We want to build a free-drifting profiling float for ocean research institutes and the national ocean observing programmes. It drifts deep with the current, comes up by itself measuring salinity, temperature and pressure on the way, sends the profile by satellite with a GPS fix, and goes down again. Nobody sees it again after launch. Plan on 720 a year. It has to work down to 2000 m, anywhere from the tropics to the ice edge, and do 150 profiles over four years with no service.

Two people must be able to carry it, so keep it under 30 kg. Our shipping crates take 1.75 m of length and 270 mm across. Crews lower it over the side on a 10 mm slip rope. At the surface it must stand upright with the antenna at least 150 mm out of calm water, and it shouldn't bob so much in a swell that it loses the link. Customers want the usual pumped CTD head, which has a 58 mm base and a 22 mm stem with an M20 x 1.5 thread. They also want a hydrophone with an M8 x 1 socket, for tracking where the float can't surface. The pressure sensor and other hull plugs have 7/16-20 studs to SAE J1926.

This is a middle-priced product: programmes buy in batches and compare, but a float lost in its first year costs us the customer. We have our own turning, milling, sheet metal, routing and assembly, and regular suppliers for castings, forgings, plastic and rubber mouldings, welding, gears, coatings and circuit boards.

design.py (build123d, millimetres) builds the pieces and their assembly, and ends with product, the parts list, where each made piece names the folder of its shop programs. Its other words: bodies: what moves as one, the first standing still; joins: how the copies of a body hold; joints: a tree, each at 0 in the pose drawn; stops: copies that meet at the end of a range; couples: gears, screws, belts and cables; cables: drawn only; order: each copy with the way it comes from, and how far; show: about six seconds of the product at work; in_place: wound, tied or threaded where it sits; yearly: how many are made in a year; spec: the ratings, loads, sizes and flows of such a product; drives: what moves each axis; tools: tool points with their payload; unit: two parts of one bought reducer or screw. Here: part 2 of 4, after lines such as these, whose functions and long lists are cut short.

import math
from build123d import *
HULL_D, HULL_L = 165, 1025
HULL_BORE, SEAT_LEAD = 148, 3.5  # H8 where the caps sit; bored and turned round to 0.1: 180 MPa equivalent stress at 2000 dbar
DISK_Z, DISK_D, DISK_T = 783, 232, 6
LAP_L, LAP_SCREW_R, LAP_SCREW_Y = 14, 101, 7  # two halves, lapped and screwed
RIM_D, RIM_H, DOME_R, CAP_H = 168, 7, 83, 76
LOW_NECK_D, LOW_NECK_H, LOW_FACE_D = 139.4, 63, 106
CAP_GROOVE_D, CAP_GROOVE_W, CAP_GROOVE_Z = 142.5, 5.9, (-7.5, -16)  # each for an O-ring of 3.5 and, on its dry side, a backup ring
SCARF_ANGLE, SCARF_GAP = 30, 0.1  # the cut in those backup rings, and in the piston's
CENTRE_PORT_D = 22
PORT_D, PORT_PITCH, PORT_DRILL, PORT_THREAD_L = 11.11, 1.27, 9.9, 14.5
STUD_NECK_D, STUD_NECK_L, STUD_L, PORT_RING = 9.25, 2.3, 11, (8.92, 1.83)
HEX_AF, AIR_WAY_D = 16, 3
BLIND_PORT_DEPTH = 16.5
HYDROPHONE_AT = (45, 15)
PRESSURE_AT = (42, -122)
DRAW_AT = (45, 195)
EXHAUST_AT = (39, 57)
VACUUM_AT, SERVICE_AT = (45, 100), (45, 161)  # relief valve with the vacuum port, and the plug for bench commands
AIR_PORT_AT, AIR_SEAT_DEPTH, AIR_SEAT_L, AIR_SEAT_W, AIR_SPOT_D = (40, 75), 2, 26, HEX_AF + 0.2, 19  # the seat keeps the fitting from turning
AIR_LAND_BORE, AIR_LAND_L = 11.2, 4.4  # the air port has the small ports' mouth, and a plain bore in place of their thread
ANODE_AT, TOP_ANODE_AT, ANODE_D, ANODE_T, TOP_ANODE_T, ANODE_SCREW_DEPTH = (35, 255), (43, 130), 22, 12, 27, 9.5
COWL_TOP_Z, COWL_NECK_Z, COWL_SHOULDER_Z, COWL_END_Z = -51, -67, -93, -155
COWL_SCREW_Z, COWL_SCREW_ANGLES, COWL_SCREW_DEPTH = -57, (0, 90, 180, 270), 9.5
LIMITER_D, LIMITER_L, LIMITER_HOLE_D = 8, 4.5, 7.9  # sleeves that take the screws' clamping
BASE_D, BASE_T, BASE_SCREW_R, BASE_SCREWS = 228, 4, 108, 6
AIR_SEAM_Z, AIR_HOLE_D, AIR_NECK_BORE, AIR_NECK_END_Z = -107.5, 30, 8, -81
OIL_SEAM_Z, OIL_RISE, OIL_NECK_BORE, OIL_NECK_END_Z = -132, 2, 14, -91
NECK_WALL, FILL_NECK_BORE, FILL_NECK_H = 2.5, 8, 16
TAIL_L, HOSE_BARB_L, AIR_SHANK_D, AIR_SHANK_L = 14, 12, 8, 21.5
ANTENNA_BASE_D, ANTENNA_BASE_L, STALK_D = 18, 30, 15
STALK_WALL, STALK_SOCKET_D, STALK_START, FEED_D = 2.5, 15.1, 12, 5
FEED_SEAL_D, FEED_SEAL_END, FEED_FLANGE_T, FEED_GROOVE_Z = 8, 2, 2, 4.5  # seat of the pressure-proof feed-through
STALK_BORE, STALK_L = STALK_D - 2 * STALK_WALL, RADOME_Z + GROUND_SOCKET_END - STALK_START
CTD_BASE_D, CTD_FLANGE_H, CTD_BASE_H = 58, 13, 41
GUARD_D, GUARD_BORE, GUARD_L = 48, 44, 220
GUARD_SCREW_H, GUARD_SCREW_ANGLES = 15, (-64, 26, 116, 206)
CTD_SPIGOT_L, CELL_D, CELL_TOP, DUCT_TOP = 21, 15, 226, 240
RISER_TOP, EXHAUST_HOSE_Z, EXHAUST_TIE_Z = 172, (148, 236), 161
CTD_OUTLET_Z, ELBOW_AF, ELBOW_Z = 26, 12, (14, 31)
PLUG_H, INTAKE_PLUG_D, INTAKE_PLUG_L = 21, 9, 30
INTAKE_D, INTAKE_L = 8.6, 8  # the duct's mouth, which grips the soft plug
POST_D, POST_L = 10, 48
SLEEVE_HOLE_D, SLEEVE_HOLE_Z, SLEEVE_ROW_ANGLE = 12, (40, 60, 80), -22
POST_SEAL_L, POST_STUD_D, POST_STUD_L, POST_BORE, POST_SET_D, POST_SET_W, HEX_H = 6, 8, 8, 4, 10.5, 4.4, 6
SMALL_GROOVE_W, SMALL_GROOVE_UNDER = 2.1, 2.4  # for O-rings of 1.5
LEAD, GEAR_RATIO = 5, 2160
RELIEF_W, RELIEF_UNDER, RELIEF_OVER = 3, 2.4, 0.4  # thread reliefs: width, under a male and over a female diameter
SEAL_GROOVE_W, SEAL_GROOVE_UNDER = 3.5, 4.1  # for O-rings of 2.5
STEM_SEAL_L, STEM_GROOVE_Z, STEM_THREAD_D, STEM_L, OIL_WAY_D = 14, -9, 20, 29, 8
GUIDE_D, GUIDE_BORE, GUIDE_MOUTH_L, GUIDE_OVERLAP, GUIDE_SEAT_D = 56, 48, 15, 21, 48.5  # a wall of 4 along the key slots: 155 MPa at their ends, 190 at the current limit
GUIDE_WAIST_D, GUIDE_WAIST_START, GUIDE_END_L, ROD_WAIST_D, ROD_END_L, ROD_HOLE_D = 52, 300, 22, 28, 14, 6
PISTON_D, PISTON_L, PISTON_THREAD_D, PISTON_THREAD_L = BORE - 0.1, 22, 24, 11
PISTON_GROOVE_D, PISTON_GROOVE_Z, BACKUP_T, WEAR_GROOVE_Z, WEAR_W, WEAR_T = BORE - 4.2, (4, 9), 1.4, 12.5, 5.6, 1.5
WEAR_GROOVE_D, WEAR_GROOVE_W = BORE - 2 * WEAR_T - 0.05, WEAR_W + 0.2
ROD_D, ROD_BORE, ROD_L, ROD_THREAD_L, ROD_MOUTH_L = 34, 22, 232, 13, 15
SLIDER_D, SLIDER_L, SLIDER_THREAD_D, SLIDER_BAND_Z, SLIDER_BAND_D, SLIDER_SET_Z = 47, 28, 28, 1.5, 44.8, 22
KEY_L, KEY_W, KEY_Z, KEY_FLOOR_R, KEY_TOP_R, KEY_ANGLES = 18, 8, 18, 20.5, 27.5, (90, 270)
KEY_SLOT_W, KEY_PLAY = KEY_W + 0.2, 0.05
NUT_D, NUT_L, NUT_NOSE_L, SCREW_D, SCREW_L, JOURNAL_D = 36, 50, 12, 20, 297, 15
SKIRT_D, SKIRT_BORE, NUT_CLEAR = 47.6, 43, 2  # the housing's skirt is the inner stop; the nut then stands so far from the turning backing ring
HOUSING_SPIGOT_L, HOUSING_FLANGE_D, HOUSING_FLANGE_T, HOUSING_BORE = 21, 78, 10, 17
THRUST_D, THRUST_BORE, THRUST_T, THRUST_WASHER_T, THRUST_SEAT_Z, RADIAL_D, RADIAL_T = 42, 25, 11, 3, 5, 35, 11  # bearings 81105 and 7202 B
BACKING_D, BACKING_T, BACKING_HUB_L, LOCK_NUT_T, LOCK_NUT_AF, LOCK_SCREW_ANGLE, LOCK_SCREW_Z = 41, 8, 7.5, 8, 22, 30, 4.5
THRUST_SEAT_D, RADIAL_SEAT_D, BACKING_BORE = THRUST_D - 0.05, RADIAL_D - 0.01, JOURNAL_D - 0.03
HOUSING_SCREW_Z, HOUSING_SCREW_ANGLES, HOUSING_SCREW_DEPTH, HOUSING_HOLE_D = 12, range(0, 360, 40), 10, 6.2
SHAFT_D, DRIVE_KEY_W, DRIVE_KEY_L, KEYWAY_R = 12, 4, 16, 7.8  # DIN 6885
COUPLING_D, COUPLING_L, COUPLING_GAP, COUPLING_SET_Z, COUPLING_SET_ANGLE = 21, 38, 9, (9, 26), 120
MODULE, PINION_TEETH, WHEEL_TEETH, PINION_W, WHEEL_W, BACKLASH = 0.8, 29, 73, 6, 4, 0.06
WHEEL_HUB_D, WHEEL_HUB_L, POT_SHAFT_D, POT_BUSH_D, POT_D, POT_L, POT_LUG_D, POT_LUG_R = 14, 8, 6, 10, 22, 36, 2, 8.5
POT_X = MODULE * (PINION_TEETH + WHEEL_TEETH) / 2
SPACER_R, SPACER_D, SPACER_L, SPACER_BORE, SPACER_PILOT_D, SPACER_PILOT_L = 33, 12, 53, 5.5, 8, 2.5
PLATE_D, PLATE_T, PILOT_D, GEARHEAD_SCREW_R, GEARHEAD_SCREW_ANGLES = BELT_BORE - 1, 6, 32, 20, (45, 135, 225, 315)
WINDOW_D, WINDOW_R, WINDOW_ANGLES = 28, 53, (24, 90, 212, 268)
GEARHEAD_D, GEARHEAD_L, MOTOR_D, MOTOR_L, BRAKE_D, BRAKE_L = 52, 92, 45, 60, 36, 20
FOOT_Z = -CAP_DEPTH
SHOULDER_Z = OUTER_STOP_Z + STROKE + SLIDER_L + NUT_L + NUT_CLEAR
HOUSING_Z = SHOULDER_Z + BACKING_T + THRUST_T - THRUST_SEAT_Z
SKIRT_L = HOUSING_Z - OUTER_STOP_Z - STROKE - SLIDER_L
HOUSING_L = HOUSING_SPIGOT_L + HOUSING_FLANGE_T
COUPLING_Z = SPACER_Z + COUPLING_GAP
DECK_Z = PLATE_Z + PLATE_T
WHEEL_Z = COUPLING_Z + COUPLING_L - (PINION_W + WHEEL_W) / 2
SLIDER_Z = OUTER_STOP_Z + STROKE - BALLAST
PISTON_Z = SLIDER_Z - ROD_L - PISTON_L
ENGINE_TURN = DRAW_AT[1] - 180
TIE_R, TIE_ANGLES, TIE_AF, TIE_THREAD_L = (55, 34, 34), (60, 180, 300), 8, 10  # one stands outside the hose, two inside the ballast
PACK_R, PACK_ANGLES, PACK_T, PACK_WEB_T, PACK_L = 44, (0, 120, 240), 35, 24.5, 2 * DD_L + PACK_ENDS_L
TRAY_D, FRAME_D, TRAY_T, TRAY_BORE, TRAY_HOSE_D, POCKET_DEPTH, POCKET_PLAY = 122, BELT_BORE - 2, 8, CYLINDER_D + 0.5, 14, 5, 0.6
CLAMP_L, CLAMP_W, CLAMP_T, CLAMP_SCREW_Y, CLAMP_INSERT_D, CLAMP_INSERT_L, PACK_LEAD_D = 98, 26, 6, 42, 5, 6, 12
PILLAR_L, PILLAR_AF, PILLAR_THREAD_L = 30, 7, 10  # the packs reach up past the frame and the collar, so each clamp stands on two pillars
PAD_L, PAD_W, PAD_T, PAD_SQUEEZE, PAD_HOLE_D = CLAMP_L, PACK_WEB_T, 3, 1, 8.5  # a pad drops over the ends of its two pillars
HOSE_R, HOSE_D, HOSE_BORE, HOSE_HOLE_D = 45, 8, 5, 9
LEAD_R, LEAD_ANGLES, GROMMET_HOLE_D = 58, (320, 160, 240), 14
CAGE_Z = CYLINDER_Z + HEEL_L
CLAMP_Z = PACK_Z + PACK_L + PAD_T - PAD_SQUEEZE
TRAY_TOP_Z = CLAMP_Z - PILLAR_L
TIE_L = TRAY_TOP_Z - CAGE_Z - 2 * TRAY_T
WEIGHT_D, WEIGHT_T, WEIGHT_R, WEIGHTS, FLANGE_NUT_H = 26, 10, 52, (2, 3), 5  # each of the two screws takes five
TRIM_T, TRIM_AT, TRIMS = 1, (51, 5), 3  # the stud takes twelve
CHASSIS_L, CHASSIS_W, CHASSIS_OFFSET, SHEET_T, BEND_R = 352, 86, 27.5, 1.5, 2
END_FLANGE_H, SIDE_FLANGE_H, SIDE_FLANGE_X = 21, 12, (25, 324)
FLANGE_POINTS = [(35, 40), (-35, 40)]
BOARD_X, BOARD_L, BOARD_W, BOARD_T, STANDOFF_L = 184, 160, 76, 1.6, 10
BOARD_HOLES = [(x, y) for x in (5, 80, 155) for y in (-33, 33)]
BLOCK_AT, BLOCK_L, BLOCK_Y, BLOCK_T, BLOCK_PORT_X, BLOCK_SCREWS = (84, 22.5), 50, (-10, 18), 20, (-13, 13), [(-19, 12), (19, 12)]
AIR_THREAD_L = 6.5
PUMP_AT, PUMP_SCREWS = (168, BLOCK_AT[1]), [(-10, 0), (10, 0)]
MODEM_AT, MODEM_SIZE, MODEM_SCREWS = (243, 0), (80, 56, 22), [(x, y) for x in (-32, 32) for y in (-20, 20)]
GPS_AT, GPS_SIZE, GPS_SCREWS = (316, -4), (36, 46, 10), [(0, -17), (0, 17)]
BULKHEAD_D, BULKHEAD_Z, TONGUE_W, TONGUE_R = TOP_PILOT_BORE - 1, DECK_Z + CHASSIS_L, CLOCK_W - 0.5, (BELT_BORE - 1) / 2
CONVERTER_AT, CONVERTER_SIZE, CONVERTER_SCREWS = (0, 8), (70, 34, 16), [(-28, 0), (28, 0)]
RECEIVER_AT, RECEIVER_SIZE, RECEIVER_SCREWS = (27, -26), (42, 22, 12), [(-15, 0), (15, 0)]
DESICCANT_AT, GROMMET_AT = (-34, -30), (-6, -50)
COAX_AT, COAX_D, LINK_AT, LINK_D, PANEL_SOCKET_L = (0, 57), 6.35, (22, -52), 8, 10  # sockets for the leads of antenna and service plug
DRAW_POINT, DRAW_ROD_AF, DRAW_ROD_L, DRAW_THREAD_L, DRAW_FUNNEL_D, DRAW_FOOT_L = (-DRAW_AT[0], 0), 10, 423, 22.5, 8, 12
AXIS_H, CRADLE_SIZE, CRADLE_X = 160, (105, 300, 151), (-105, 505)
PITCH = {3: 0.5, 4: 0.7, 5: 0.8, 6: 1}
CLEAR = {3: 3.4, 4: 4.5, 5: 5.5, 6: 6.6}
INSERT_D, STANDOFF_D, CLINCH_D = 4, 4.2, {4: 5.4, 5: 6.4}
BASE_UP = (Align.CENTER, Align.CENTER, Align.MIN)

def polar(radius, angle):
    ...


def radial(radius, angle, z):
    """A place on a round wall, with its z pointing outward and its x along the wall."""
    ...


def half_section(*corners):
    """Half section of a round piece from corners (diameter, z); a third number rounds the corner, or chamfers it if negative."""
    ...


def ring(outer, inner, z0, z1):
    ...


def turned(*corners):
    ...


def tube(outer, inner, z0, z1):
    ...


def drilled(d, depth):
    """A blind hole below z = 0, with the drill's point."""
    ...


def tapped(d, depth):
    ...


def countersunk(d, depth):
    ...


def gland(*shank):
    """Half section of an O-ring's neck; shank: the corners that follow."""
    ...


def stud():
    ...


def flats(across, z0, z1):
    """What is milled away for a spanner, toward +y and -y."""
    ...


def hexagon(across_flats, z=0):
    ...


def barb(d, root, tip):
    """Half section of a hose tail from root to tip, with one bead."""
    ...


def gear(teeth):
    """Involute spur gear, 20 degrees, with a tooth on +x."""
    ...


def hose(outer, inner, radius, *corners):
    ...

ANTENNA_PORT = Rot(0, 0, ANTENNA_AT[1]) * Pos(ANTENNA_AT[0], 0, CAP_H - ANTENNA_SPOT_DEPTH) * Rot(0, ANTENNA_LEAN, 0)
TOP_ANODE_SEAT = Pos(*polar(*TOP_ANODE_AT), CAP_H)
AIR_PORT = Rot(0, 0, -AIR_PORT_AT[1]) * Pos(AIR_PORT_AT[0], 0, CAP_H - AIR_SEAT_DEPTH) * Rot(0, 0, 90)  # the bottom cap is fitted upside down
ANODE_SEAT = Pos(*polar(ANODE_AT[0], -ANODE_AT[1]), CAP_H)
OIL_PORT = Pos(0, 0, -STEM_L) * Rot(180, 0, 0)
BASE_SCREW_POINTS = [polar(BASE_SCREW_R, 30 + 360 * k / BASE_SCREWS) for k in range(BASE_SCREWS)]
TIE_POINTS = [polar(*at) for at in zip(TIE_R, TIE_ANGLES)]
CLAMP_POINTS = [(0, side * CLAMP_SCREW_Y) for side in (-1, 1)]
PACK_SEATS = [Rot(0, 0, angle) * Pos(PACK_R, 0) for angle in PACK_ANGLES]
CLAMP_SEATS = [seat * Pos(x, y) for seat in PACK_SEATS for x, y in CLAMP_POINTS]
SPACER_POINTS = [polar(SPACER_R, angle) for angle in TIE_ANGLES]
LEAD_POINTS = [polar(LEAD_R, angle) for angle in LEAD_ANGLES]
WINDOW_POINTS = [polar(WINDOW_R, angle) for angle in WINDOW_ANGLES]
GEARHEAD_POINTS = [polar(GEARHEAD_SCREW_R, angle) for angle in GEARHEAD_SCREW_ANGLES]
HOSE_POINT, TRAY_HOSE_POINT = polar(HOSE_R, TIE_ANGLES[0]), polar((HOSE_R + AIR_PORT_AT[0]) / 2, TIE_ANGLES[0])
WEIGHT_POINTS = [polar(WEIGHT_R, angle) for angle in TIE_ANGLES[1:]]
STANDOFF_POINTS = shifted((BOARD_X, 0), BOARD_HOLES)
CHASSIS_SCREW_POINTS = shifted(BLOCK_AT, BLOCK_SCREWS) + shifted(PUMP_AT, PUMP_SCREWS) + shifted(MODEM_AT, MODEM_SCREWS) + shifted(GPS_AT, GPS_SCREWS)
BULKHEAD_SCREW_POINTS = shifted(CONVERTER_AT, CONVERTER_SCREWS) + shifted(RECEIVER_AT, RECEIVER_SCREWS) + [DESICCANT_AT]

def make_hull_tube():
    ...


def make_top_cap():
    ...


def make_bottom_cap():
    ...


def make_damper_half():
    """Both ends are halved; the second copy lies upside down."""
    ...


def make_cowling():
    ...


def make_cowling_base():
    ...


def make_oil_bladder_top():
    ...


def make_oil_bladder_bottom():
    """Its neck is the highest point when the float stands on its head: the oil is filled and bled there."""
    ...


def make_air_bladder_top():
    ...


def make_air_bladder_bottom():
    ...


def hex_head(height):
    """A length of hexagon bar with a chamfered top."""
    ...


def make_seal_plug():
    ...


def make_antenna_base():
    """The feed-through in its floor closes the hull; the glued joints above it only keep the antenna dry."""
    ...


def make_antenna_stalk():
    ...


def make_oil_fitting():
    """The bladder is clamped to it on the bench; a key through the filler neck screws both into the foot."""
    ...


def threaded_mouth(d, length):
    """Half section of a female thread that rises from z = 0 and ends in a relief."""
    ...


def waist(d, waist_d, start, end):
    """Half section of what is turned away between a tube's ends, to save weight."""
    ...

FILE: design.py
def make_piston_rod():
    """Hollow, so that the screw dips into it; the cross hole takes a pin spanner and lets the air out."""
    top = ROD_L + ROD_THREAD_L
    with BuildPart() as part:
        revolve(half_section((ROD_BORE, 0), (ROD_D, 0), (ROD_D, ROD_L), (SLIDER_THREAD_D, ROD_L), (SLIDER_THREAD_D, top, -1), (ROD_BORE, top)), Axis.Z)
        revolve(ring(SLIDER_THREAD_D, SLIDER_THREAD_D - RELIEF_UNDER, ROD_L, ROD_L + RELIEF_W), Axis.Z, mode=Mode.SUBTRACT)
        revolve(threaded_mouth(PISTON_THREAD_D, ROD_MOUTH_L), Axis.Z, mode=Mode.SUBTRACT)
        revolve(waist(ROD_D, ROD_WAIST_D, ROD_END_L, ROD_L - ROD_END_L), Axis.Z, mode=Mode.SUBTRACT)
        with Locations(radial(0, 90, ROD_L - ROD_END_L / 2)):
            Hole(ROD_HOLE_D / 2, ROD_D)
    return part.part


def make_guide_piston():
    with BuildPart() as part:
        revolve(half_section((SLIDER_THREAD_D, 0), (SLIDER_D, 0, -0.4), (SLIDER_D, SLIDER_L, -0.4), (SLIDER_THREAD_D, SLIDER_L)), Axis.Z)
        revolve(ring(SLIDER_D, SLIDER_BAND_D, SLIDER_BAND_Z, SLIDER_BAND_Z + WEAR_GROOVE_W), Axis.Z, mode=Mode.SUBTRACT)
        with BuildSketch(*[radial(KEY_FLOOR_R, angle, KEY_Z) for angle in KEY_ANGLES]):
            SlotOverall(KEY_L + KEY_PLAY, KEY_W + KEY_PLAY)
        extrude(amount=5, mode=Mode.SUBTRACT)
        with Locations([radial(KEY_FLOOR_R, angle, KEY_Z) for angle in KEY_ANGLES]):
            Hole(3 / 2, 8)
        with Locations(radial(SLIDER_D / 2, 0, SLIDER_SET_Z)):
            Hole(4 / 2, 12)
    return part.part


def make_guide_key():
    """Runs in the guide cylinder's slot and takes the nut's torque."""
    height = KEY_TOP_R - KEY_FLOOR_R
    with BuildPart() as part:
        with BuildSketch():
            SlotOverall(KEY_L, KEY_W)
        extrude(amount=-height)
        add(countersunk(3, height), mode=Mode.SUBTRACT)
    return part.part


def make_bearing_housing():
    """Its skirt reaches down past the nut to stop the guide piston: neither turns, so the sea's load on the stop can't lock the screw."""
    radial_z = HOUSING_L - RADIAL_T
    with BuildPart() as part:
        revolve(half_section((HOUSING_BORE, 0), (SKIRT_D, 0), (GUIDE_SEAT_D - 0.05, 1), (GUIDE_SEAT_D - 0.05, HOUSING_SPIGOT_L), (HOUSING_FLANGE_D, HOUSING_SPIGOT_L), (HOUSING_FLANGE_D, HOUSING_L, -0.5), (HOUSING_BORE, HOUSING_L)), Axis.Z)
        revolve(half_section((SKIRT_BORE, -SKIRT_L, -0.3), (SKIRT_D, -SKIRT_L, -0.5), (SKIRT_D, 0), (SKIRT_BORE, 0)), Axis.Z)
        revolve(half_section((0, 0), (SKIRT_BORE, 0), (SKIRT_BORE, THRUST_SEAT_Z - 4), (THRUST_SEAT_D, THRUST_SEAT_Z - 3), (THRUST_SEAT_D, THRUST_SEAT_Z), (0, THRUST_SEAT_Z)), Axis.Z, mode=Mode.SUBTRACT)
        revolve(half_section((0, HOUSING_L), (RADIAL_D + 1, HOUSING_L), (RADIAL_SEAT_D, HOUSING_L - 0.5), (RADIAL_SEAT_D, radial_z), (RADIAL_D - 5, radial_z), (RADIAL_D - 5, radial_z - 1), (0, radial_z - 1)), Axis.Z, mode=Mode.SUBTRACT)
        with Locations([radial(GUIDE_SEAT_D / 2, angle, HOUSING_SCREW_Z) for angle in HOUSING_SCREW_ANGLES]):
            add(tapped(6, HOUSING_SCREW_DEPTH), mode=Mode.SUBTRACT)
        with Locations([(x, y, HOUSING_L) for x, y in SPACER_POINTS]):
            CounterBoreHole(5 / 2, SPACER_PILOT_D / 2, SPACER_PILOT_L + 0.3, HOUSING_FLANGE_T)
    return part.part


def make_backing_ring():
    """Carries the thrust bearing's shaft washer, which the screw is too thin for."""
    top = BACKING_T + BACKING_HUB_L
    return turned((BACKING_BORE, 0, -0.5), (BACKING_D, 0, -4), (BACKING_D, BACKING_T), (THRUST_BORE, BACKING_T), (THRUST_BORE, top, -0.5), (BACKING_BORE, top))


def make_coupling():
    """Keyed to gearhead and screw; its teeth turn the potentiometer."""
    with BuildPart() as part:
        Cylinder(COUPLING_D / 2, COUPLING_L, align=BASE_UP)
        extrude(Pos(0, 0, COUPLING_L - PINION_W) * gear(PINION_TEETH), PINION_W, dir=(0, 0, 1))
        revolve(half_section((0, 0), (SHAFT_D + 0.8, 0), (SHAFT_D, 0.4), (SHAFT_D, COUPLING_L - 0.4), (SHAFT_D + 0.8, COUPLING_L), (0, COUPLING_L)), Axis.Z, mode=Mode.SUBTRACT)
        Box(KEYWAY_R, DRIVE_KEY_W, COUPLING_L, align=(Align.MIN, Align.CENTER, Align.MIN), mode=Mode.SUBTRACT)
        with Locations([radial(COUPLING_D / 2, COUPLING_SET_ANGLE, z) for z in COUPLING_SET_Z]):
            Hole(3 / 2, 6)
    return part.part

def make_potentiometer_wheel():
    with BuildPart() as part:
        extrude(gear(WHEEL_TEETH), WHEEL_W, dir=(0, 0, 1))
        revolve(half_section((0, 0), (WHEEL_HUB_D, 0), (WHEEL_HUB_D, -WHEEL_HUB_L, -0.5), (0, -WHEEL_HUB_L)), Axis.Z)
        Hole(POT_SHAFT_D / 2)
        with Locations(radial(WHEEL_HUB_D / 2, 0, -WHEEL_HUB_L / 2)):
            Hole(3 / 2, 6)
    return part.part


def make_motor_spacer():
    """Its pilots put the gearhead in line with the screw."""
    pilot_d, end = SPACER_PILOT_D - 0.02, SPACER_L + SPACER_PILOT_L
    return turned((SPACER_BORE, -SPACER_PILOT_L), (pilot_d, -SPACER_PILOT_L, -0.4), (pilot_d, 0), (SPACER_D, 0), (SPACER_D, SPACER_L), (pilot_d, SPACER_L), (pilot_d, end, -0.4), (SPACER_BORE, end))


def make_motor_plate():
    """Carries gearmotor, potentiometer and chassis, and steadies the engine in the hull's belt; z = 0 is its upper face."""
    with BuildPart() as part:
        with BuildSketch():
            Circle(PLATE_D / 2)
        extrude(amount=-PLATE_T)
        Hole(PILOT_D / 2)
        for d, points in ((CLEAR[5], [*GEARHEAD_POINTS, *FLANGE_POINTS, DRAW_POINT]), (SPACER_PILOT_D, SPACER_POINTS), (HOSE_HOLE_D, [HOSE_POINT]),
                          (POT_BUSH_D, [(POT_X, 0)]), (POT_LUG_D + 0.2, [(POT_X + POT_LUG_R, 0)]), (GROMMET_HOLE_D, LEAD_POINTS), (WINDOW_D, WINDOW_POINTS)):
            with Locations(points):
                Hole(d / 2)
        with Locations(SPACER_POINTS):
            add(countersunk(5, PLATE_T), mode=Mode.SUBTRACT)
    return part.part


# ======== Battery cage, chassis and air system

def pack_outline(play):
    """Two cells side by side, and the sleeve between them."""
    with BuildSketch() as section:
        with Locations((0, -PACK_T / 2), (0, PACK_T / 2)):
            Circle((PACK_T + play) / 2)
        Rectangle(PACK_WEB_T + play, PACK_T)
    return section.sketch


def cage_plate(d, pocket_depth, holes):
    """z = 0 is the upper face."""
    with BuildPart() as part:
        with BuildSketch():
            Circle(d / 2)
        extrude(amount=-TRAY_T)
        with BuildSketch():
            with Locations(PACK_SEATS):
                add(pack_outline(POCKET_PLAY))
        extrude(amount=-pocket_depth, mode=Mode.SUBTRACT)
        for hole_d, places in ((TRAY_BORE, [(0, 0)]), (CLEAR[4], TIE_POINTS), (TRAY_HOSE_D, [TRAY_HOSE_POINT]), holes):
            with Locations(places):
                Hole(hole_d / 2)
    return part.part


def make_battery_tray():
    """The packs stand in its pockets, and the ballast between them."""
    return cage_plate(TRAY_D, POCKET_DEPTH, (CLEAR[5], WEIGHT_POINTS))


def make_battery_frame():
    """The packs are lowered through its windows."""
    return cage_plate(FRAME_D, TRAY_T, (CLAMP_INSERT_D, CLAMP_SEATS))


def make_battery_clamp():
    """Lies on two pillars over a window of the frame, and presses the pack down through its pad."""
    with BuildPart() as part:
        with BuildSketch():
            SlotOverall(CLAMP_L, CLAMP_W, rotation=90)
            Circle(PACK_LEAD_D / 2, mode=Mode.SUBTRACT)
            with Locations(CLAMP_POINTS):
                Circle(CLEAR[4] / 2, mode=Mode.SUBTRACT)
        extrude(amount=CLAMP_T)
    return part.part


def make_battery_pad():
    with BuildPart() as part:
        with BuildSketch():
            SlotOverall(PAD_L, PAD_W, rotation=90)
            Circle(PACK_LEAD_D / 2, mode=Mode.SUBTRACT)
            with Locations(CLAMP_POINTS):
                Circle(PAD_HOLE_D / 2, mode=Mode.SUBTRACT)
        extrude(amount=PAD_T)
    return part.part


def make_tie_rod():
    """Stands between tray and frame; its length sets the squeeze of the pads."""
    with BuildPart() as part:
        extrude(hexagon(TIE_AF), TIE_L)
        with Locations(Pos(0, 0, TIE_L), Rot(180, 0, 0)):
            add(tapped(4, TIE_THREAD_L), mode=Mode.SUBTRACT)
    return part.part


def make_ballast_weight():
    return tube(WEIGHT_D, CLEAR[5], 0, WEIGHT_T)


def make_trim_weight():
    return tube(WEIGHT_D, CLEAR[5], 0, TRIM_T)


def flange(plane, width, height):
    """A bend and its leg: it leaves the web along the plane's x and rises along its y, to that height over the web's far face."""
    outer = BEND_R + SHEET_T
    with BuildPart() as part:
        with BuildSketch(plane):
            with Locations((0, outer)):
                Circle(outer)
                Circle(BEND_R, mode=Mode.SUBTRACT)
            Rectangle(outer, outer, align=Align.MIN, mode=Mode.INTERSECT)
            with Locations((BEND_R, outer)):
                Rectangle(SHEET_T, height - outer, align=Align.MIN)
        extrude(amount=width / 2, both=True)
    return part.part


def make_chassis():
    bend = BEND_R + SHEET_T
    start, end = SIDE_FLANGE_X
    with BuildPart() as part:
        with Locations((CHASSIS_L / 2, 0)):
            Box(CHASSIS_L - 2 * bend, CHASSIS_W, SHEET_T, align=BASE_UP)
        for x, way in ((bend, -1), (CHASSIS_L - bend, 1)):
            add(flange(Plane((x, 0, 0), (way, 0, 0), (0, -way, 0)), CHASSIS_W, END_FLANGE_H))
        for way in (-1, 1):
            add(flange(Plane(((start + end) / 2, way * CHASSIS_W / 2, SHEET_T), (0, way, 0), (-way, 0, 0)), end - start, SIDE_FLANGE_H + SHEET_T))
        for d, points in ((STANDOFF_D, STANDOFF_POINTS), (CLEAR[3], CHASSIS_SCREW_POINTS)):
            with Locations(points):
                Hole(d / 2, 2 * SHEET_T)
        for d, end_x, points in ((CLINCH_D[5], 0, FLANGE_POINTS), (HOSE_HOLE_D, 0, [HOSE_POINT]), (CLINCH_D[4], CHASSIS_L, FLANGE_POINTS)):
            with Locations([Pos(end_x, x, y - CHASSIS_OFFSET) * Rot(0, 90, 0) for x, y in points]):
                Hole(d / 2, 2 * SHEET_T)
    return part.part


BULKHEAD_HOLES = [(CLEAR[4], FLANGE_POINTS), (CLEAR[3], BULKHEAD_SCREW_POINTS), (GROMMET_HOLE_D, [GROMMET_AT]), (DRAW_ROD_AF + 2, [DRAW_POINT]),
                  (5, [TRIM_AT]), (COAX_D + 0.15, [COAX_AT]), (LINK_D + 0.2, [LINK_AT])]


def make_bulkhead():
    """It stands inside the top cap's spigot, and its tongue turns the cap's screw hole over the draw rod."""
    with BuildPart() as part:
        with BuildSketch():
            Circle(BULKHEAD_D / 2)
            Rectangle(TONGUE_R, TONGUE_W, align=(Align.MIN, Align.CENTER))
            for d, points in BULKHEAD_HOLES:
                with Locations(points):
                    Circle(d / 2, mode=Mode.SUBTRACT)
        extrude(amount=SHEET_T)
    return part.part


def make_draw_rod():
    """Stands on the motor plate; the screw that draws the top cap down finds its funnel before the O-rings enter."""
    with BuildPart() as part:
        extrude(hexagon(DRAW_ROD_AF), DRAW_ROD_L)
        with Locations(Rot(180, 0, 0)):
            add(tapped(5, DRAW_FOOT_L), mode=Mode.SUBTRACT)
        with Locations((0, 0, DRAW_ROD_L)):
            add(tapped(5, DRAW_THREAD_L), mode=Mode.SUBTRACT)
            add(turned((0, 0), (DRAW_FUNNEL_D, 0), (0, -DRAW_FUNNEL_D / 2)), mode=Mode.SUBTRACT)
    return part.part


def make_valve_block():
    """One gallery along x joins check valve, vent valve, pressure sensor and bladder hose; z = 0 lies on the chassis."""
    near, far = BLOCK_Y
    with BuildPart() as part:
        with Locations((0, (near + far) / 2)):
            Box(BLOCK_L, far - near, BLOCK_T, align=BASE_UP)
        with Locations([Pos(way * BLOCK_L / 2, 0, BLOCK_T / 2) * Rot(0, 90 * way, 0) for way in (-1, 1)]):
            Hole((5 - PITCH[5]) / 2, BLOCK_L)
            Hole(5 / 2, AIR_THREAD_L)
        with Locations([Pos(x, near, BLOCK_T / 2) * Rot(90, 0, 0) for x in BLOCK_PORT_X]):
            add(drilled(5 - PITCH[5], -near), mode=Mode.SUBTRACT)
            Hole(5 / 2, AIR_THREAD_L)
        with Locations([Pos(x, y) * Rot(180, 0, 0) for x, y in BLOCK_SCREWS]):
            add(tapped(3, AIR_THREAD_L), mode=Mode.SUBTRACT)
    return part.part


def make_air_fitting():
    """The bladder is clamped to its outer tail on the bench; inside the bottom cap it takes a nut M8 x 1 and the hose."""
    with BuildPart() as part:
        add(hex_head(HEX_H))
        revolve(gland((PORT_D, 0.4 - AIR_LAND_L, -0.3), (AIR_SHANK_D, 0.4 - AIR_LAND_L), (AIR_SHANK_D, -AIR_SHANK_L, -0.7)), Axis.Z)
        revolve(barb(AIR_NECK_BORE + 0.3, HEX_H, HEX_H + TAIL_L), Axis.Z)
        revolve(barb(HOSE_BORE + 0.2, -AIR_SHANK_L, -AIR_SHANK_L - HOSE_BARB_L), Axis.Z)
        Hole(AIR_WAY_D / 2)
        with Locations((0, 0, HEX_H + TAIL_L)):
            add(tapped(5, AIR_THREAD_L), mode=Mode.SUBTRACT)
    return part.part


def make_controller_board():
    with BuildPart() as part:
        with BuildSketch():
            Rectangle(BOARD_L, BOARD_W, align=(Align.MIN, Align.CENTER))
            with Locations(BOARD_HOLES):
                Circle(3.2 / 2, mode=Mode.SUBTRACT)
        extrude(amount=BOARD_T)
    return part.part


# ======== Bought parts

def screw(d, length, head, key_af, key_depth):
    """head: its corners above the shank."""
    top = head[-1][1]
    with BuildPart() as part:
        revolve(half_section((0, -length), (d, -length, -0.1 * d), *head, (0, top)), Axis.Z)
        extrude(hexagon(key_af, top), -key_depth, mode=Mode.SUBTRACT)
    return part.part


def make_cap_screw(d, length):
    head_d, key = {4: (7, 3), 5: (8.5, 4)}[d]
    return screw(d, length, [(d, 0), (head_d, 0), (head_d, d, -0.4)], key, d / 2)


def make_button_screw(d, length):
    head_d, height, key = {3: (5.7, 1.65, 2), 4: (7.6, 2.2, 2.5), 5: (9.5, 2.75, 3), 6: (10.5, 3.3, 4)}[d]
    return screw(d, length, [(d, 0), (head_d, 0), (head_d, 0.15 * height), (0.8 * head_d, 0.65 * height), (0.48 * head_d, height)], key, 0.6 * height)


def make_sunk_screw(d, length):
    return screw(d, length, [(d, -0.62 * d), (2.24 * d, 0)], {3: 2, 5: 3}[d], 0.4 * d)


def make_set_screw(d, length):
    return screw(d, length, [(d, 0)], d / 2, d / 2)


def make_nut(d, across_flats, height):
    with BuildPart() as part:
        extrude(hexagon(across_flats), height)
        revolve(half_section((d, 0), (across_flats, 0), (1.2 * across_flats, 0.06 * across_flats), (1.2 * across_flats, height - 0.06 * across_flats), (across_flats, height), (d, height)), Axis.Z, mode=Mode.INTERSECT)
    return part.part


def make_hexagon_screw(d, length):
    with BuildPart() as part:
        add(make_nut(d, 1.6 * d, 0.7 * d))
        revolve(half_section((0, -length), (d, -length, -0.1 * d), (d, 0.7 * d), (0, 0.7 * d)), Axis.Z)
    return part.part


def make_flange_nut():
    with BuildPart() as part:
        add(make_nut(5, 8, FLANGE_NUT_H))
        revolve(half_section((5, 0), (11.8, 0), (11.8, 1), (7.5, 1.8), (5, 1.8)), Axis.Z)
    return part.part


def make_clinch_nut(d):
    body_d = {4: 7.9, 5: 8.7}[d]
    return turned((d, -0.9), (CLINCH_D[d], -0.9), (CLINCH_D[d], 0), (body_d, 0), (body_d, 2), (d, 2))


def make_panel_socket(d):
    """A plug goes on at each end; z = 0 is the panel's underside."""
    with BuildPart() as part:
        extrude(hexagon(d + 3), -2)
        revolve(half_section((0, -PANEL_SOCKET_L), (d, -PANEL_SOCKET_L, -0.4), (d, PANEL_SOCKET_L, -0.4), (0, PANEL_SOCKET_L)), Axis.Z)
    return part.part


def make_bearing_nut():
    """Its boss bears on the inner ring alone."""
    with BuildPart() as part:
        revolve(ring(21, JOURNAL_D, 0, 1), Axis.Z)
        with Locations((0, 0, 1)):
            add(make_nut(JOURNAL_D, LOCK_NUT_AF, LOCK_NUT_T - 1))
        with Locations(radial(LOCK_NUT_AF / 2, LOCK_SCREW_ANGLE, LOCK_SCREW_Z)):
            Hole(3 / 2, 5)
    return part.part


def make_o_ring(bore, cord):
    with BuildPart() as part:
        Torus((bore + cord) / 2, cord / 2)
    return part.part


def make_split_ring(outer, inner, width):
    with BuildPart() as part:
        revolve(ring(outer, inner, 0, width), Axis.Z, 357)
    return part.part


def make_backup_ring(bore, groove_d):
    """Shuts the gap behind an O-ring; it opens at its slanted cut to pass the spigot or piston."""
    with BuildPart() as part:
        revolve(ring(bore - 0.04, groove_d, 0, BACKUP_T), Axis.Z)
        with Locations(Pos(groove_d / 2, 0, BACKUP_T / 2) * Rot(SCARF_ANGLE, 0, 0)):
            Box(10, 10, SCARF_GAP, mode=Mode.SUBTRACT)
    return part.part


def make_ear_clamp(bore, width):
    with BuildPart() as part:
        revolve(ring(bore + 1.2, bore, 0, width), Axis.Z)
        with Locations((bore / 2 + 1.9, 0)):
            Box(3.2, 4, width, align=BASE_UP)
    return part.part


def make_fill_plug():
    with BuildPart() as part:
        revolve(half_section((0, 0), (13, 0), (13, 3, 1), (0, 3)), Axis.Z)
        revolve(barb(FILL_NECK_BORE + 0.3, 0, -13), Axis.Z)
    return part.part


def make_air_frit():
    return turned((2.2, -5), (5, -5), (5, 0), (7.5, 0), (7.5, 3, 1), (2.2, 3))


def make_grommet(panel):
    return turned((9, -2), (16.5, -2, 1), (16.5, 0), (GROMMET_HOLE_D, 0), (GROMMET_HOLE_D, panel), (16.5, panel), (16.5, panel + 2, 1), (9, panel + 2))


def make_drive_key():
    with BuildPart() as part:
        with BuildSketch():
            SlotOverall(DRIVE_KEY_L, DRIVE_KEY_W)
        extrude(amount=DRIVE_KEY_W)
    return part.part


def key_seat(z):
    return radial(SHAFT_D / 2 - 2.5, 0, z)


def ball_track():
    """One turn of the groove for balls of 3.175."""
    with BuildPart() as part:
        with BuildLine() as path:
            Helix(LEAD, LEAD, SCREW_D / 2 + 0.3)
        with BuildSketch(Plane.XZ):
            with Locations((SCREW_D / 2 + 0.3, 0)):
                Circle(1.65)
        sweep(path=path.wire(), is_frenet=True)
    return part.part


def make_ball_screw():
    """Rolled 20 x 5, with its end machined to order; z = 0 is the thrust shoulder."""
    thread = COUPLING_Z - SHOULDER_Z - 0.5
    end = COUPLING_Z + COUPLING_L / 2 - 1 - SHOULDER_Z
    with BuildPart() as part:
        revolve(half_section((0, -SCREW_L), (SCREW_D, -SCREW_L, -1.5), (SCREW_D, 0), (JOURNAL_D, 0), (JOURNAL_D, thread), (SHAFT_D, thread), (SHAFT_D, end, -0.5), (0, end)), Axis.Z)
        with Locations(key_seat(COUPLING_Z + COUPLING_SET_Z[0] - SHOULDER_Z)):
            add(make_drive_key(), mode=Mode.SUBTRACT)
        with Locations([(0, 0, -z) for z in range(2 * LEAD, SCREW_L + 2 * LEAD, LEAD)]):
            add(ball_track(), mode=Mode.SUBTRACT)
    return part.part


def make_ball_nut():
    """With a threaded nose, spanner flats and a half-sunk return tube for each circuit."""
    with BuildPart() as part:
        revolve(half_section((0, -NUT_NOSE_L), (SLIDER_THREAD_D, -NUT_NOSE_L, -1), (SLIDER_THREAD_D, 0), (NUT_D, 0), (NUT_D, NUT_L, -0.8), (0, NUT_L)), Axis.Z)
        for z in (5, 20, 35):
            add(hose(4.5, 0, 3, (12, -6, z), (17.5, -6, z), (17.5, 6, z + 11), (12, 6, z + 11)))
        add(flats(NUT_D - 4, NUT_L - 12, NUT_L), mode=Mode.SUBTRACT)
        Hole(SCREW_D / 2 + 0.05)
    return part.part


def make_thrust_rollers():
    """The shaft washer with the roller cage."""
    roller_d = THRUST_T - 2 * THRUST_WASHER_T
    with BuildPart() as part:
        revolve(ring(THRUST_D, THRUST_BORE - 0.02, 0, THRUST_WASHER_T), Axis.Z)
        revolve(ring(THRUST_D - 0.4, THRUST_BORE + 0.4, THRUST_WASHER_T, THRUST_T / 2 + 1), Axis.Z)
        with Locations([radial((THRUST_D + THRUST_BORE) / 4, angle, THRUST_T / 2) for angle in range(0, 360, 24)]):
            Cylinder(roller_d / 2, roller_d)
    return part.part


def make_gearhead_case():
    with BuildPart() as part:
        revolve(half_section((SHAFT_D + 0.1, -3), (PILOT_D - 0.03, -3, -0.4), (PILOT_D - 0.03, 0), (GEARHEAD_D, 0), (GEARHEAD_D, GEARHEAD_L), (43, GEARHEAD_L), (43, 14), (SHAFT_D + 0.1, 14)), Axis.Z)
        with Locations(GEARHEAD_POINTS):
            Cylinder(5 / 2, 10, align=BASE_UP, mode=Mode.SUBTRACT)
    return part.part


def make_gearhead_output():
    """The shaft with the planet carriers."""
    tip = COUPLING_Z + COUPLING_L / 2 + 1 - DECK_Z
    with BuildPart() as part:
        revolve(half_section((0, tip), (SHAFT_D, tip, -0.5), (SHAFT_D, 14.2), (42, 14.2), (42, GEARHEAD_L - 1), (4.2, GEARHEAD_L - 1), (4.2, GEARHEAD_L - 12), (0, GEARHEAD_L - 12)), Axis.Z)
        with Locations(key_seat(COUPLING_Z + COUPLING_L - COUPLING_SET_Z[0] - DECK_Z)):
            add(make_drive_key(), mode=Mode.SUBTRACT)
    return part.part


def make_motor_case():
    with BuildPart() as part:
        revolve(half_section((4.1, 0), (MOTOR_D, 0, -1), (MOTOR_D, MOTOR_L, -1), (4.1, MOTOR_L)), Axis.Z)
        revolve(ring(29, 0, 5, MOTOR_L - 5), Axis.Z, mode=Mode.SUBTRACT)
        with Locations((MOTOR_D / 2, 0, MOTOR_L - 8)):
            Box(5, 10, 7)
    return part.part


def make_motor_rotor():
    """Armature, commutator and brake disc."""
    return turned((0, -10), (4, -10), (4, 5.2), (28, 5.2), (28, 44), (11, 44), (11, MOTOR_L - 5.2), (4, MOTOR_L - 5.2), (4, MOTOR_L + 2), (28, MOTOR_L + 2), (28, MOTOR_L + 4), (0, MOTOR_L + 4))


def make_brake():
    with BuildPart() as part:
        revolve(half_section((30, 0), (BRAKE_D, 0), (BRAKE_D, BRAKE_L, -1), (0, BRAKE_L), (0, 4.2), (30, 4.2)), Axis.Z)
        with Locations((BRAKE_D / 2, 0, BRAKE_L - 7)):
            Box(5, 8, 6)
    return part.part


def make_potentiometer():
    with BuildPart() as part:
        revolve(half_section((POT_SHAFT_D, -10), (POT_BUSH_D, -10), (POT_BUSH_D, 0), (POT_D, 0), (POT_D, POT_L, -1), (0, POT_L), (0, 20), (POT_SHAFT_D, 20)), Axis.Z)
        with Locations((POT_LUG_R, 0)):
            add(tube(POT_LUG_D, 0, -2, 0))
    return part.part


def make_potentiometer_shaft():
    tip = WHEEL_Z - WHEEL_HUB_L - DECK_Z
    with BuildPart() as part:
        revolve(ring(POT_SHAFT_D - 0.03, 0, tip, 19.9), Axis.Z)
        with Locations((POT_SHAFT_D / 2, 0, tip)):
            Box(1, POT_SHAFT_D, WHEEL_HUB_L, align=BASE_UP, mode=Mode.SUBTRACT)
    return part.part


def make_battery_pack():
    """Two sticks of two DD cells in shrink sleeve."""
    with BuildPart() as part:
        extrude(pack_outline(0), PACK_L)
    return part.part


def make_clamp_pillar():
    """Its stud goes into an insert of the frame, and its tapped end takes the clamp's screw."""
    with BuildPart() as part:
        extrude(hexagon(PILLAR_AF), PILLAR_L)
        revolve(half_section((0, -CLAMP_INSERT_L), (4, -CLAMP_INSERT_L, -0.4), (4, 0), (0, 0)), Axis.Z)
        with Locations((0, 0, PILLAR_L)):
            Hole(4 / 2, PILLAR_THREAD_L)
    return part.part


def make_module(size, screws):
    """A boxed circuit with tapped holes underneath."""
    with BuildPart() as part:
        Box(*size, align=BASE_UP)
        fillet(part.edges().filter_by(Axis.Z), 2.5)
        with Locations(screws):
            Cylinder(3 / 2, 6, align=BASE_UP, mode=Mode.SUBTRACT)
    return part.part


def make_air_pump():
    """Head on the chassis, motor toward -y, outlet toward -x, inlet open to the hull."""
    height = BLOCK_T / 2
    with BuildPart() as part:
        Box(32, 30, 26, align=BASE_UP)
        fillet(part.edges().filter_by(Axis.Y), 3)
        with Locations(Pos(0, -15, 14) * Rot(90, 0, 0)):
            add(turned((0, 0), (24, 0), (24, 34, -1), (0, 34)))
            add(turned((0, -8), (2.1, -8), (2.1, 3), (16, 3), (16, 31), (0, 31)), mode=Mode.SUBTRACT)
        with Locations([Pos(0, 0, height) * Rot(0, 90 * way, 0) for way in (-1, 1)]):
            add(tube(HOSE_BORE + 0.4, 0, 16, 26))
            Hole(3 / 2, 30)
        with Locations(PUMP_SCREWS):
            Cylinder(3 / 2, 6, align=BASE_UP, mode=Mode.SUBTRACT)
    return part.part


def make_hose_fitting(body_l):
    """M5 stud, hexagon and hose tail; the long one holds the check valve."""
    with BuildPart() as part:
        extrude(hexagon(9), body_l)
        revolve(ring(5, 0, -4.5, 0), Axis.Z)
        revolve(barb(HOSE_BORE + 0.2, body_l, body_l + 10), Axis.Z)
        Hole(2.5 / 2)
    return part.part


def make_air_valve():
    with BuildPart() as part:
        revolve(half_section((2, -4.5), (5, -4.5), (5, 0), (19, 0, -1), (19, 34, -1), (0, 34), (0, 22.5), (7, 22.5), (7, 3), (2, 3)), Axis.Z)
        with Locations(radial(0, 0, 4)):
            Cylinder(0.9, 10, align=BASE_UP, mode=Mode.SUBTRACT)
    return part.part


def make_ctd_flange():
    """Its stem goes through the cap's centre port."""
    with BuildPart() as part:
        revolve(half_section((0, CTD_FLANGE_H), (CTD_BASE_D, CTD_FLANGE_H), (CTD_BASE_D, 0), (CENTRE_PORT_D - 0.05, 0), (CENTRE_PORT_D - 0.05, -STEM_SEAL_L), (STEM_THREAD_D, -STEM_SEAL_L), (STEM_THREAD_D, -STEM_L, -1), (0, -STEM_L)), Axis.Z)
        revolve(ring(CENTRE_PORT_D, CENTRE_PORT_D - SEAL_GROOVE_UNDER, STEM_GROOVE_Z, STEM_GROOVE_Z + SEAL_GROOVE_W), Axis.Z, mode=Mode.SUBTRACT)
    return part.part


def make_ctd_pump():
    top = CTD_BASE_H + CTD_SPIGOT_L
    with BuildPart() as part:
        revolve(half_section((0, CTD_FLANGE_H), (CTD_BASE_D, CTD_FLANGE_H), (CTD_BASE_D, CTD_BASE_H, -3), (GUARD_BORE - 0.3, CTD_BASE_H), (GUARD_BORE - 0.3, top, -1), (4, top), (4, 32), (22, 32), (22, 22), (0, 22)), Axis.Z)
        with Locations(radial(CTD_BASE_D / 2, EXHAUST_AT[1], CTD_OUTLET_Z)):
            Hole(8 / 2, 5)
            Hole(4 / 2, 20)
        with Locations([radial(GUARD_BORE / 2, angle, CTD_BASE_H + GUARD_SCREW_H) for angle in GUARD_SCREW_ANGLES]):
            Hole(3 / 2, 9)
    return part.part


def make_ctd_impeller():
    with BuildPart() as part:
        revolve(ring(20, 0, 0, 2), Axis.Z)
        with PolarLocations(0, 2, angular_range=180):
            Box(20, 1.5, 7, align=BASE_UP)
    return part.part


def make_ctd_cell():
    """Conductivity cell with its electrode collars, and the intake duct round the thermistor."""
    foot = CTD_BASE_H + CTD_SPIGOT_L
    with BuildPart() as part:
        revolve(half_section((4, foot), (CELL_D, foot), (CELL_D, CELL_TOP, -1), (11, CELL_TOP), (11, DUCT_TOP, -0.4), (INTAKE_D, DUCT_TOP, -0.4), (INTAKE_D, DUCT_TOP - INTAKE_L), (4, DUCT_TOP - INTAKE_L)), Axis.Z)
        for z in (foot, 136, 186):
            revolve(ring(26, CELL_D, z, z + 18), Axis.Z)
    return part.part


def make_ctd_riser():
    """A pipe from the pump, a hexagon elbow, and the upright pipe."""
    with BuildPart() as part:
        extrude(Pos(EXHAUST_AT[0], 0) * hexagon(ELBOW_AF, ELBOW_Z[0]), ELBOW_Z[1] - ELBOW_Z[0])
        with Locations((EXHAUST_AT[0], 0)):
            add(tube(8, 0, ELBOW_Z[1], RISER_TOP))
        with Locations(radial(CTD_BASE_D / 2 - 5, 0, CTD_OUTLET_Z)):
            Cylinder(8 / 2, EXHAUST_AT[0] - CTD_BASE_D / 2 + 5, align=BASE_UP)
            Cylinder(4 / 2, EXHAUST_AT[0] - CTD_BASE_D / 2 + 5, align=BASE_UP, mode=Mode.SUBTRACT)
        with Locations((EXHAUST_AT[0], 0, RISER_TOP)):
            Hole(4.2 / 2, RISER_TOP - CTD_OUTLET_Z + 3)
    return part.part


def make_exhaust_plug():
    """Keeps the cell clean in storage; its tab takes the lanyard."""
    with BuildPart() as part:
        revolve(half_section((0, -15), (8.3, -15, -0.8), (8.3, 0), (13, 0), (13, 6), (10, 6), (10, 14), (15, 14), (15, 26, -1.5), (0, 26)), Axis.Z)
        with Locations(Pos(8, 0, 26) * Rot(0, 45, 0)):
            Box(6, 5, 17)
    return part.part


def make_hydrophone():
    """A box spanner reaches its hexagon inside the sleeve."""
    mouth_d, socket_end = POST_D + 0.05, POST_SEAL_L + POST_STUD_L + 2
    with BuildPart() as part:
        extrude(hexagon(17), 12)
        revolve(half_section((0, 0), (16, 0), (16, 64, 6), (0, 64)), Axis.Z)
        revolve(half_section((0, 0), (mouth_d + 1, 0), (mouth_d, 1), (mouth_d, POST_SEAL_L), (POST_STUD_D, POST_SEAL_L), (POST_STUD_D, socket_end), (0, socket_end)), Axis.Z, mode=Mode.SUBTRACT)
    return part.part

def make_feed_through():
    """In the antenna's own heights; the sea would press its flange onto the floor of the base."""
    floor, body_d = STALK_START - FEED_FLANGE_T, FEED_SEAL_D - 0.05
    with BuildPart() as part:
        revolve(half_section((0, FEED_SEAL_END + 0.5), (body_d, FEED_SEAL_END + 0.5, -0.4), (body_d, floor), (STALK_D - 0.2, floor), (STALK_D - 0.2, STALK_START), (0, STALK_START)), Axis.Z)
        revolve(ring(FEED_SEAL_D, FEED_SEAL_D - SMALL_GROOVE_UNDER, FEED_GROOVE_Z, FEED_GROOVE_Z + SMALL_GROOVE_W), Axis.Z, mode=Mode.SUBTRACT)
    return part.part


def make_port_unit(hex_h, cap_d):
    """A valve or a capped plug for one of the small ports."""
    with BuildPart() as part:
        add(hex_head(hex_h))
        revolve(half_section((0, hex_h), (cap_d, hex_h), (cap_d, PLUG_H, 1.5), (0, PLUG_H)), Axis.Z)
        revolve(stud(), Axis.Z)
    return part.part


def make_pressure_sensor():
    with BuildPart() as part:
        revolve(half_section((0, 0), (16, 0), (16, 19, 2), (1.5, 19), (1.5, 12), (0, 12)), Axis.Z)
        revolve(stud(), Axis.Z)
    return part.part


def make_anode(height):
    with BuildPart() as part:
        revolve(half_section((0, -height), (ANODE_D, -height), (ANODE_D, 0, 3), (0, 0)), Axis.Z)
        add(countersunk(5, height), mode=Mode.SUBTRACT)
    return part.part


def make_cradle():
    with BuildPart() as part:
        Box(*CRADLE_SIZE, align=BASE_UP)
        fillet(part.edges(), 3)
        with Locations(Pos(0, 0, AXIS_H) * Rot(0, 90, 0)):
            Hole(HULL_D / 2, CRADLE_SIZE[0])
    return part.part


# ======== Places

FLOAT = Location(Plane((DISK_Z, 0, AXIS_H), (0, 0, 1), (-1, 0, 0)))
OVER = Rot(180, 0, 0)
TOP_CAP, BOTTOM_CAP = FLOAT * Pos(0, 0, HULL_L), FLOAT * OVER
CAP_GROOVES = [end * Pos(0, 0, z) for end in (BOTTOM_CAP, TOP_CAP) for z in CAP_GROOVE_Z]
HEAD = TOP_CAP * Pos(0, 0, CAP_H)
ANTENNA = TOP_CAP * ANTENNA_PORT
HYDROPHONE, PRESSURE, DRAW, VACUUM, SERVICE = (HEAD * Pos(*polar(*at)) for at in (HYDROPHONE_AT, PRESSURE_AT, DRAW_AT, VACUUM_AT, SERVICE_AT))
SLEEVE = HYDROPHONE * Pos(0, 0, POST_L) * Rot(0, 0, SLEEVE_ROW_ANGLE)
EXHAUST = HEAD * Pos(*polar(*EXHAUST_AT))
AIR_FITTING = BOTTOM_CAP * AIR_PORT
ANODE, TOP_ANODE = BOTTOM_CAP * ANODE_SEAT * Pos(0, 0, ANODE_T), TOP_CAP * TOP_ANODE_SEAT * Pos(0, 0, TOP_ANODE_T)
DAMPERS = [FLOAT * Pos(0, 0, DISK_Z), FLOAT * Pos(0, 0, DISK_Z) * OVER]
COWLING = FLOAT * Pos(0, 0, COWL_TOP_Z)
COWLING_BASE = FLOAT * Pos(0, 0, COWL_END_Z - BASE_T) * OVER
AIR_BLADDER, OIL_BLADDER = FLOAT * Pos(0, 0, AIR_SEAM_Z) * Rot(0, 0, AIR_PORT_AT[1]), FLOAT * Pos(0, 0, OIL_SEAM_Z)
FILLER = OIL_BLADDER * OVER * Pos(0, 0, FILL_NECK_H)
ENGINE = FLOAT * Rot(0, 0, ENGINE_TURN)
FOOT, PISTON, SLIDER, HOUSING, COUPLING, DECK = (ENGINE * Pos(0, 0, z) for z in (FOOT_Z, PISTON_Z, SLIDER_Z, HOUSING_Z, COUPLING_Z, DECK_Z))
OIL_FITTING = FOOT * OIL_PORT
MOTOR = DECK * Pos(0, 0, GEARHEAD_L)
POT = DECK * Pos(POT_X, 0)
WHEEL = ENGINE * Pos(POT_X, 0, WHEEL_Z)
CHASSIS = DECK * Location(Plane((0, CHASSIS_OFFSET, 0), (0, 0, 1), (0, 1, 0)))
BOARD = CHASSIS * Pos(BOARD_X, 0, SHEET_T - STANDOFF_L) * OVER
BLOCK, PUMP, MODEM, GPS = (CHASSIS * Pos(*at, SHEET_T) for at in (BLOCK_AT, PUMP_AT, MODEM_AT, GPS_AT))
PUMP_MOTOR, PUMP_INLET = PUMP * Pos(0, -15, 14) * Rot(90, 0, 0), PUMP * Pos(16, 0, BLOCK_T / 2) * Rot(0, 90, 0)
BLOCK_OUTLET, BLOCK_INLET = (BLOCK * Pos(way * BLOCK_L / 2, 0, BLOCK_T / 2) * Rot(0, 90 * way, 0) for way in (-1, 1))
AIR_VALVE, AIR_SENSOR = (BLOCK * Pos(x, BLOCK_Y[0], BLOCK_T / 2) * Rot(90, 0, 0) for x in BLOCK_PORT_X)
BULKHEAD = ENGINE * Pos(0, 0, BULKHEAD_Z)
CONVERTER, RECEIVER, DESICCANT = (BULKHEAD * Pos(*at, SHEET_T) for at in (CONVERTER_AT, RECEIVER_AT, DESICCANT_AT))
INTAKE_PLUG = HEAD * Pos(-82, 15, 290) * Rot(0, 90, 0)
COAX, LINK, TRIM = (BULKHEAD * Pos(*at) for at in (COAX_AT, LINK_AT, TRIM_AT))
TIES = [ENGINE * Rot(0, 0, angle) * Pos(radius, 0) * Rot(0, 0, 30) for radius, angle in zip(TIE_R, TIE_ANGLES)]
TRAY, FRAME, CLAMPS = (ENGINE * Pos(0, 0, z) for z in (CAGE_Z + TRAY_T, TRAY_TOP_Z, CLAMP_Z))
STACKS = [TRAY * Pos(x, y) for x, y in WEIGHT_POINTS]
BALLAST_NUTS = [*STACKS, *[stack * Pos(0, 0, FLANGE_NUT_H + count * WEIGHT_T) for stack, count in zip(STACKS, WEIGHTS)], TRIM * Pos(0, 0, SHEET_T + TRIMS * TRIM_T)]
CHECK_VALVE_L, HOSE_TAIL_L = 18, 4
PUMP_HOSE_L = PUMP_AT[0] - 16 - BLOCK_AT[0] - BLOCK_L / 2 - CHECK_VALVE_L


def make_bladder_hose():
    """From the air fitting, up past the packs, to the valve block."""
    start, low = polar(AIR_PORT_AT[0], TIE_ANGLES[0]), AIR_SHANK_L + AIR_SEAT_DEPTH - CAP_H
    top = DECK_Z + BLOCK_AT[0] - BLOCK_L / 2 - HOSE_TAIL_L
    return hose(HOSE_D, HOSE_BORE, 300, (*start, low), (*start, TRAY_TOP_Z + 40), (*HOSE_POINT, TRAY_TOP_Z + 140), (*HOSE_POINT, top))


if __name__ == "__main__":
    cap_ring, port_ring, stem_ring, bore_ring = make_o_ring(142, 3.5), make_o_ring(*PORT_RING), make_o_ring(17.5, 2.5), make_o_ring(33.5, 2.5)
    damper, cradle, cap_backup = make_damper_half(), make_cradle(), make_backup_ring(HULL_BORE, CAP_GROOVE_D)
    guide_key, drive_key, motor_spacer = make_guide_key(), make_drive_key(), make_motor_spacer()
    pack, pad, tie_rod, stem_nut = make_battery_pack(), make_battery_pad(), make_tie_rod(), make_nut(20, 30, 10)
    pack_clamp, clamp_pillar, clamp_insert, clamp_screw = make_battery_clamp(), make_clamp_pillar(), tube(CLAMP_INSERT_D, 4, -CLAMP_INSERT_L, 0), make_button_screw(4, 12)
    ballast_weight, trim_weight, ballast_nut, ballast_screw = make_ballast_weight(), make_trim_weight(), make_flange_nut(), make_hexagon_screw(5, 70)
    insert, standoff, clinch_nut, chassis_nut = tube(INSERT_D, 3, -3, 0), tube(STANDOFF_D, 3, 0, STANDOFF_L), make_clinch_nut(4), make_clinch_nut(5)
    lap_screw, base_screw, key_screw, plate_screw = make_sunk_screw(3, 6), make_sunk_screw(3, 8), make_sunk_screw(3, 12), make_sunk_screw(5, 70)
    module_screw, guard_screw, bulkhead_screw, tie_screw = make_button_screw(3, 6), make_button_screw(3, 10), make_button_screw(4, 6), make_button_screw(4, 16)
    radial_screw, gearhead_screw, chassis_screw = make_button_screw(6, 12), make_cap_screw(5, 14), make_cap_screw(5, 10)
    hub_screw, plate_grommet = make_set_screw(3, 4), make_grommet(PLATE_T)
    limiter, small_clamp = tube(LIMITER_D, 6.2, 0, LIMITER_L), make_ear_clamp(12.5, 7)
    assembly = Compound(children=[
        FLOAT * make_hull_tube(),  # Hull tube-1
        TOP_CAP * make_top_cap(),  # Top cap-1
        BOTTOM_CAP * make_bottom_cap(),  # Bottom cap-1
        *[groove * Pos(0, 0, BACKUP_T / 2) * cap_ring for groove in CAP_GROOVES],  # Cap O-ring
        *[groove * Pos(0, 0, -CAP_GROOVE_W / 2) * cap_backup for groove in CAP_GROOVES],  # Cap backup ring
        ANODE * make_anode(ANODE_T),  # Anode-1
        ANODE * make_sunk_screw(5, 20),  # Anode screw-1
        TOP_ANODE * make_anode(TOP_ANODE_T),  # Top anode-1
        TOP_ANODE * make_sunk_screw(5, 35),  # Top anode screw-1
        *[place * damper for place in DAMPERS],  # Damper half
        *[place * Pos(x, LAP_SCREW_Y) * insert for place in DAMPERS for x in (-LAP_SCREW_R, LAP_SCREW_R)],  # Damper insert
        *[place * Pos(x, -LAP_SCREW_Y, -DISK_T / 2) * OVER * lap_screw for place in DAMPERS for x in (-LAP_SCREW_R, LAP_SCREW_R)],  # Damper screw
        COWLING * make_cowling(),  # Cowling-1
        *[FLOAT * radial(LOW_NECK_D / 2 + LIMITER_L, angle, COWL_SCREW_Z) * radial_screw for angle in COWL_SCREW_ANGLES],  # Cowling screw
        *[FLOAT * radial(LOW_NECK_D / 2, angle, COWL_SCREW_Z) * limiter for angle in COWL_SCREW_ANGLES],  # Cowling sleeve
        COWLING_BASE * make_cowling_base(),  # Cowling base-1
        *[COWLING_BASE * Pos(x, y, -BASE_T) * insert for x, y in BASE_SCREW_POINTS],  # Cowling insert
        *[COWLING_BASE * Pos(x, y) * base_screw for x, y in BASE_SCREW_POINTS],  # Base screw
        OIL_BLADDER * make_oil_bladder_top(),  # Oil bladder top-1
        OIL_BLADDER * OVER * make_oil_bladder_bottom(),  # Oil bladder bottom-1
        OIL_FITTING * make_oil_fitting(),  # Oil fitting-1
        FLOAT * Pos(0, 0, OIL_NECK_END_Z - 8) * make_ear_clamp(18.5, 7),  # Oil clamp-1
        FILLER * make_fill_plug(),  # Fill plug-1
        FILLER * Pos(0, 0, -8) * small_clamp,  # Fill clamp-1
        AIR_BLADDER * make_air_bladder_top(),  # Air bladder top-1
        AIR_BLADDER * OVER * make_air_bladder_bottom(),  # Air bladder bottom-1
        AIR_BLADDER * Pos(AIR_PORT_AT[0], 0, AIR_NECK_END_Z - AIR_SEAM_Z - 8) * small_clamp,  # Air clamp-1
        *[place * Pos(0, 0, -STUD_NECK_L / 2) * port_ring for place in (AIR_FITTING, ANTENNA, HYDROPHONE, PRESSURE, DRAW, VACUUM, SERVICE, OIL_FITTING)],  # Port O-ring
        DRAW * make_seal_plug(),  # Seal plug-1
        DRAW * Pos(0, 0, -BLIND_PORT_DEPTH) * make_button_screw(5, 35),  # Draw screw-1
        VACUUM * make_port_unit(13, 13),  # Relief valve-1
        SERVICE * make_port_unit(HEX_H, 14),  # Service plug-1
        ANTENNA * make_antenna_base(),  # Antenna base-1
        ANTENNA * make_feed_through(),  # Feed-through-1
        ANTENNA * Pos(0, 0, FEED_GROOVE_Z + SMALL_GROOVE_W / 2) * make_o_ring(5.5, 1.5),  # Feed O-ring-1
        ANTENNA * Pos(0, 0, STALK_START) * make_antenna_stalk(),  # Antenna stalk-1
        ANTENNA * Pos(0, 0, STALK_START) * tube(STALK_BORE - 0.04, 2.6, 0, STALK_L),  # Antenna potting-1
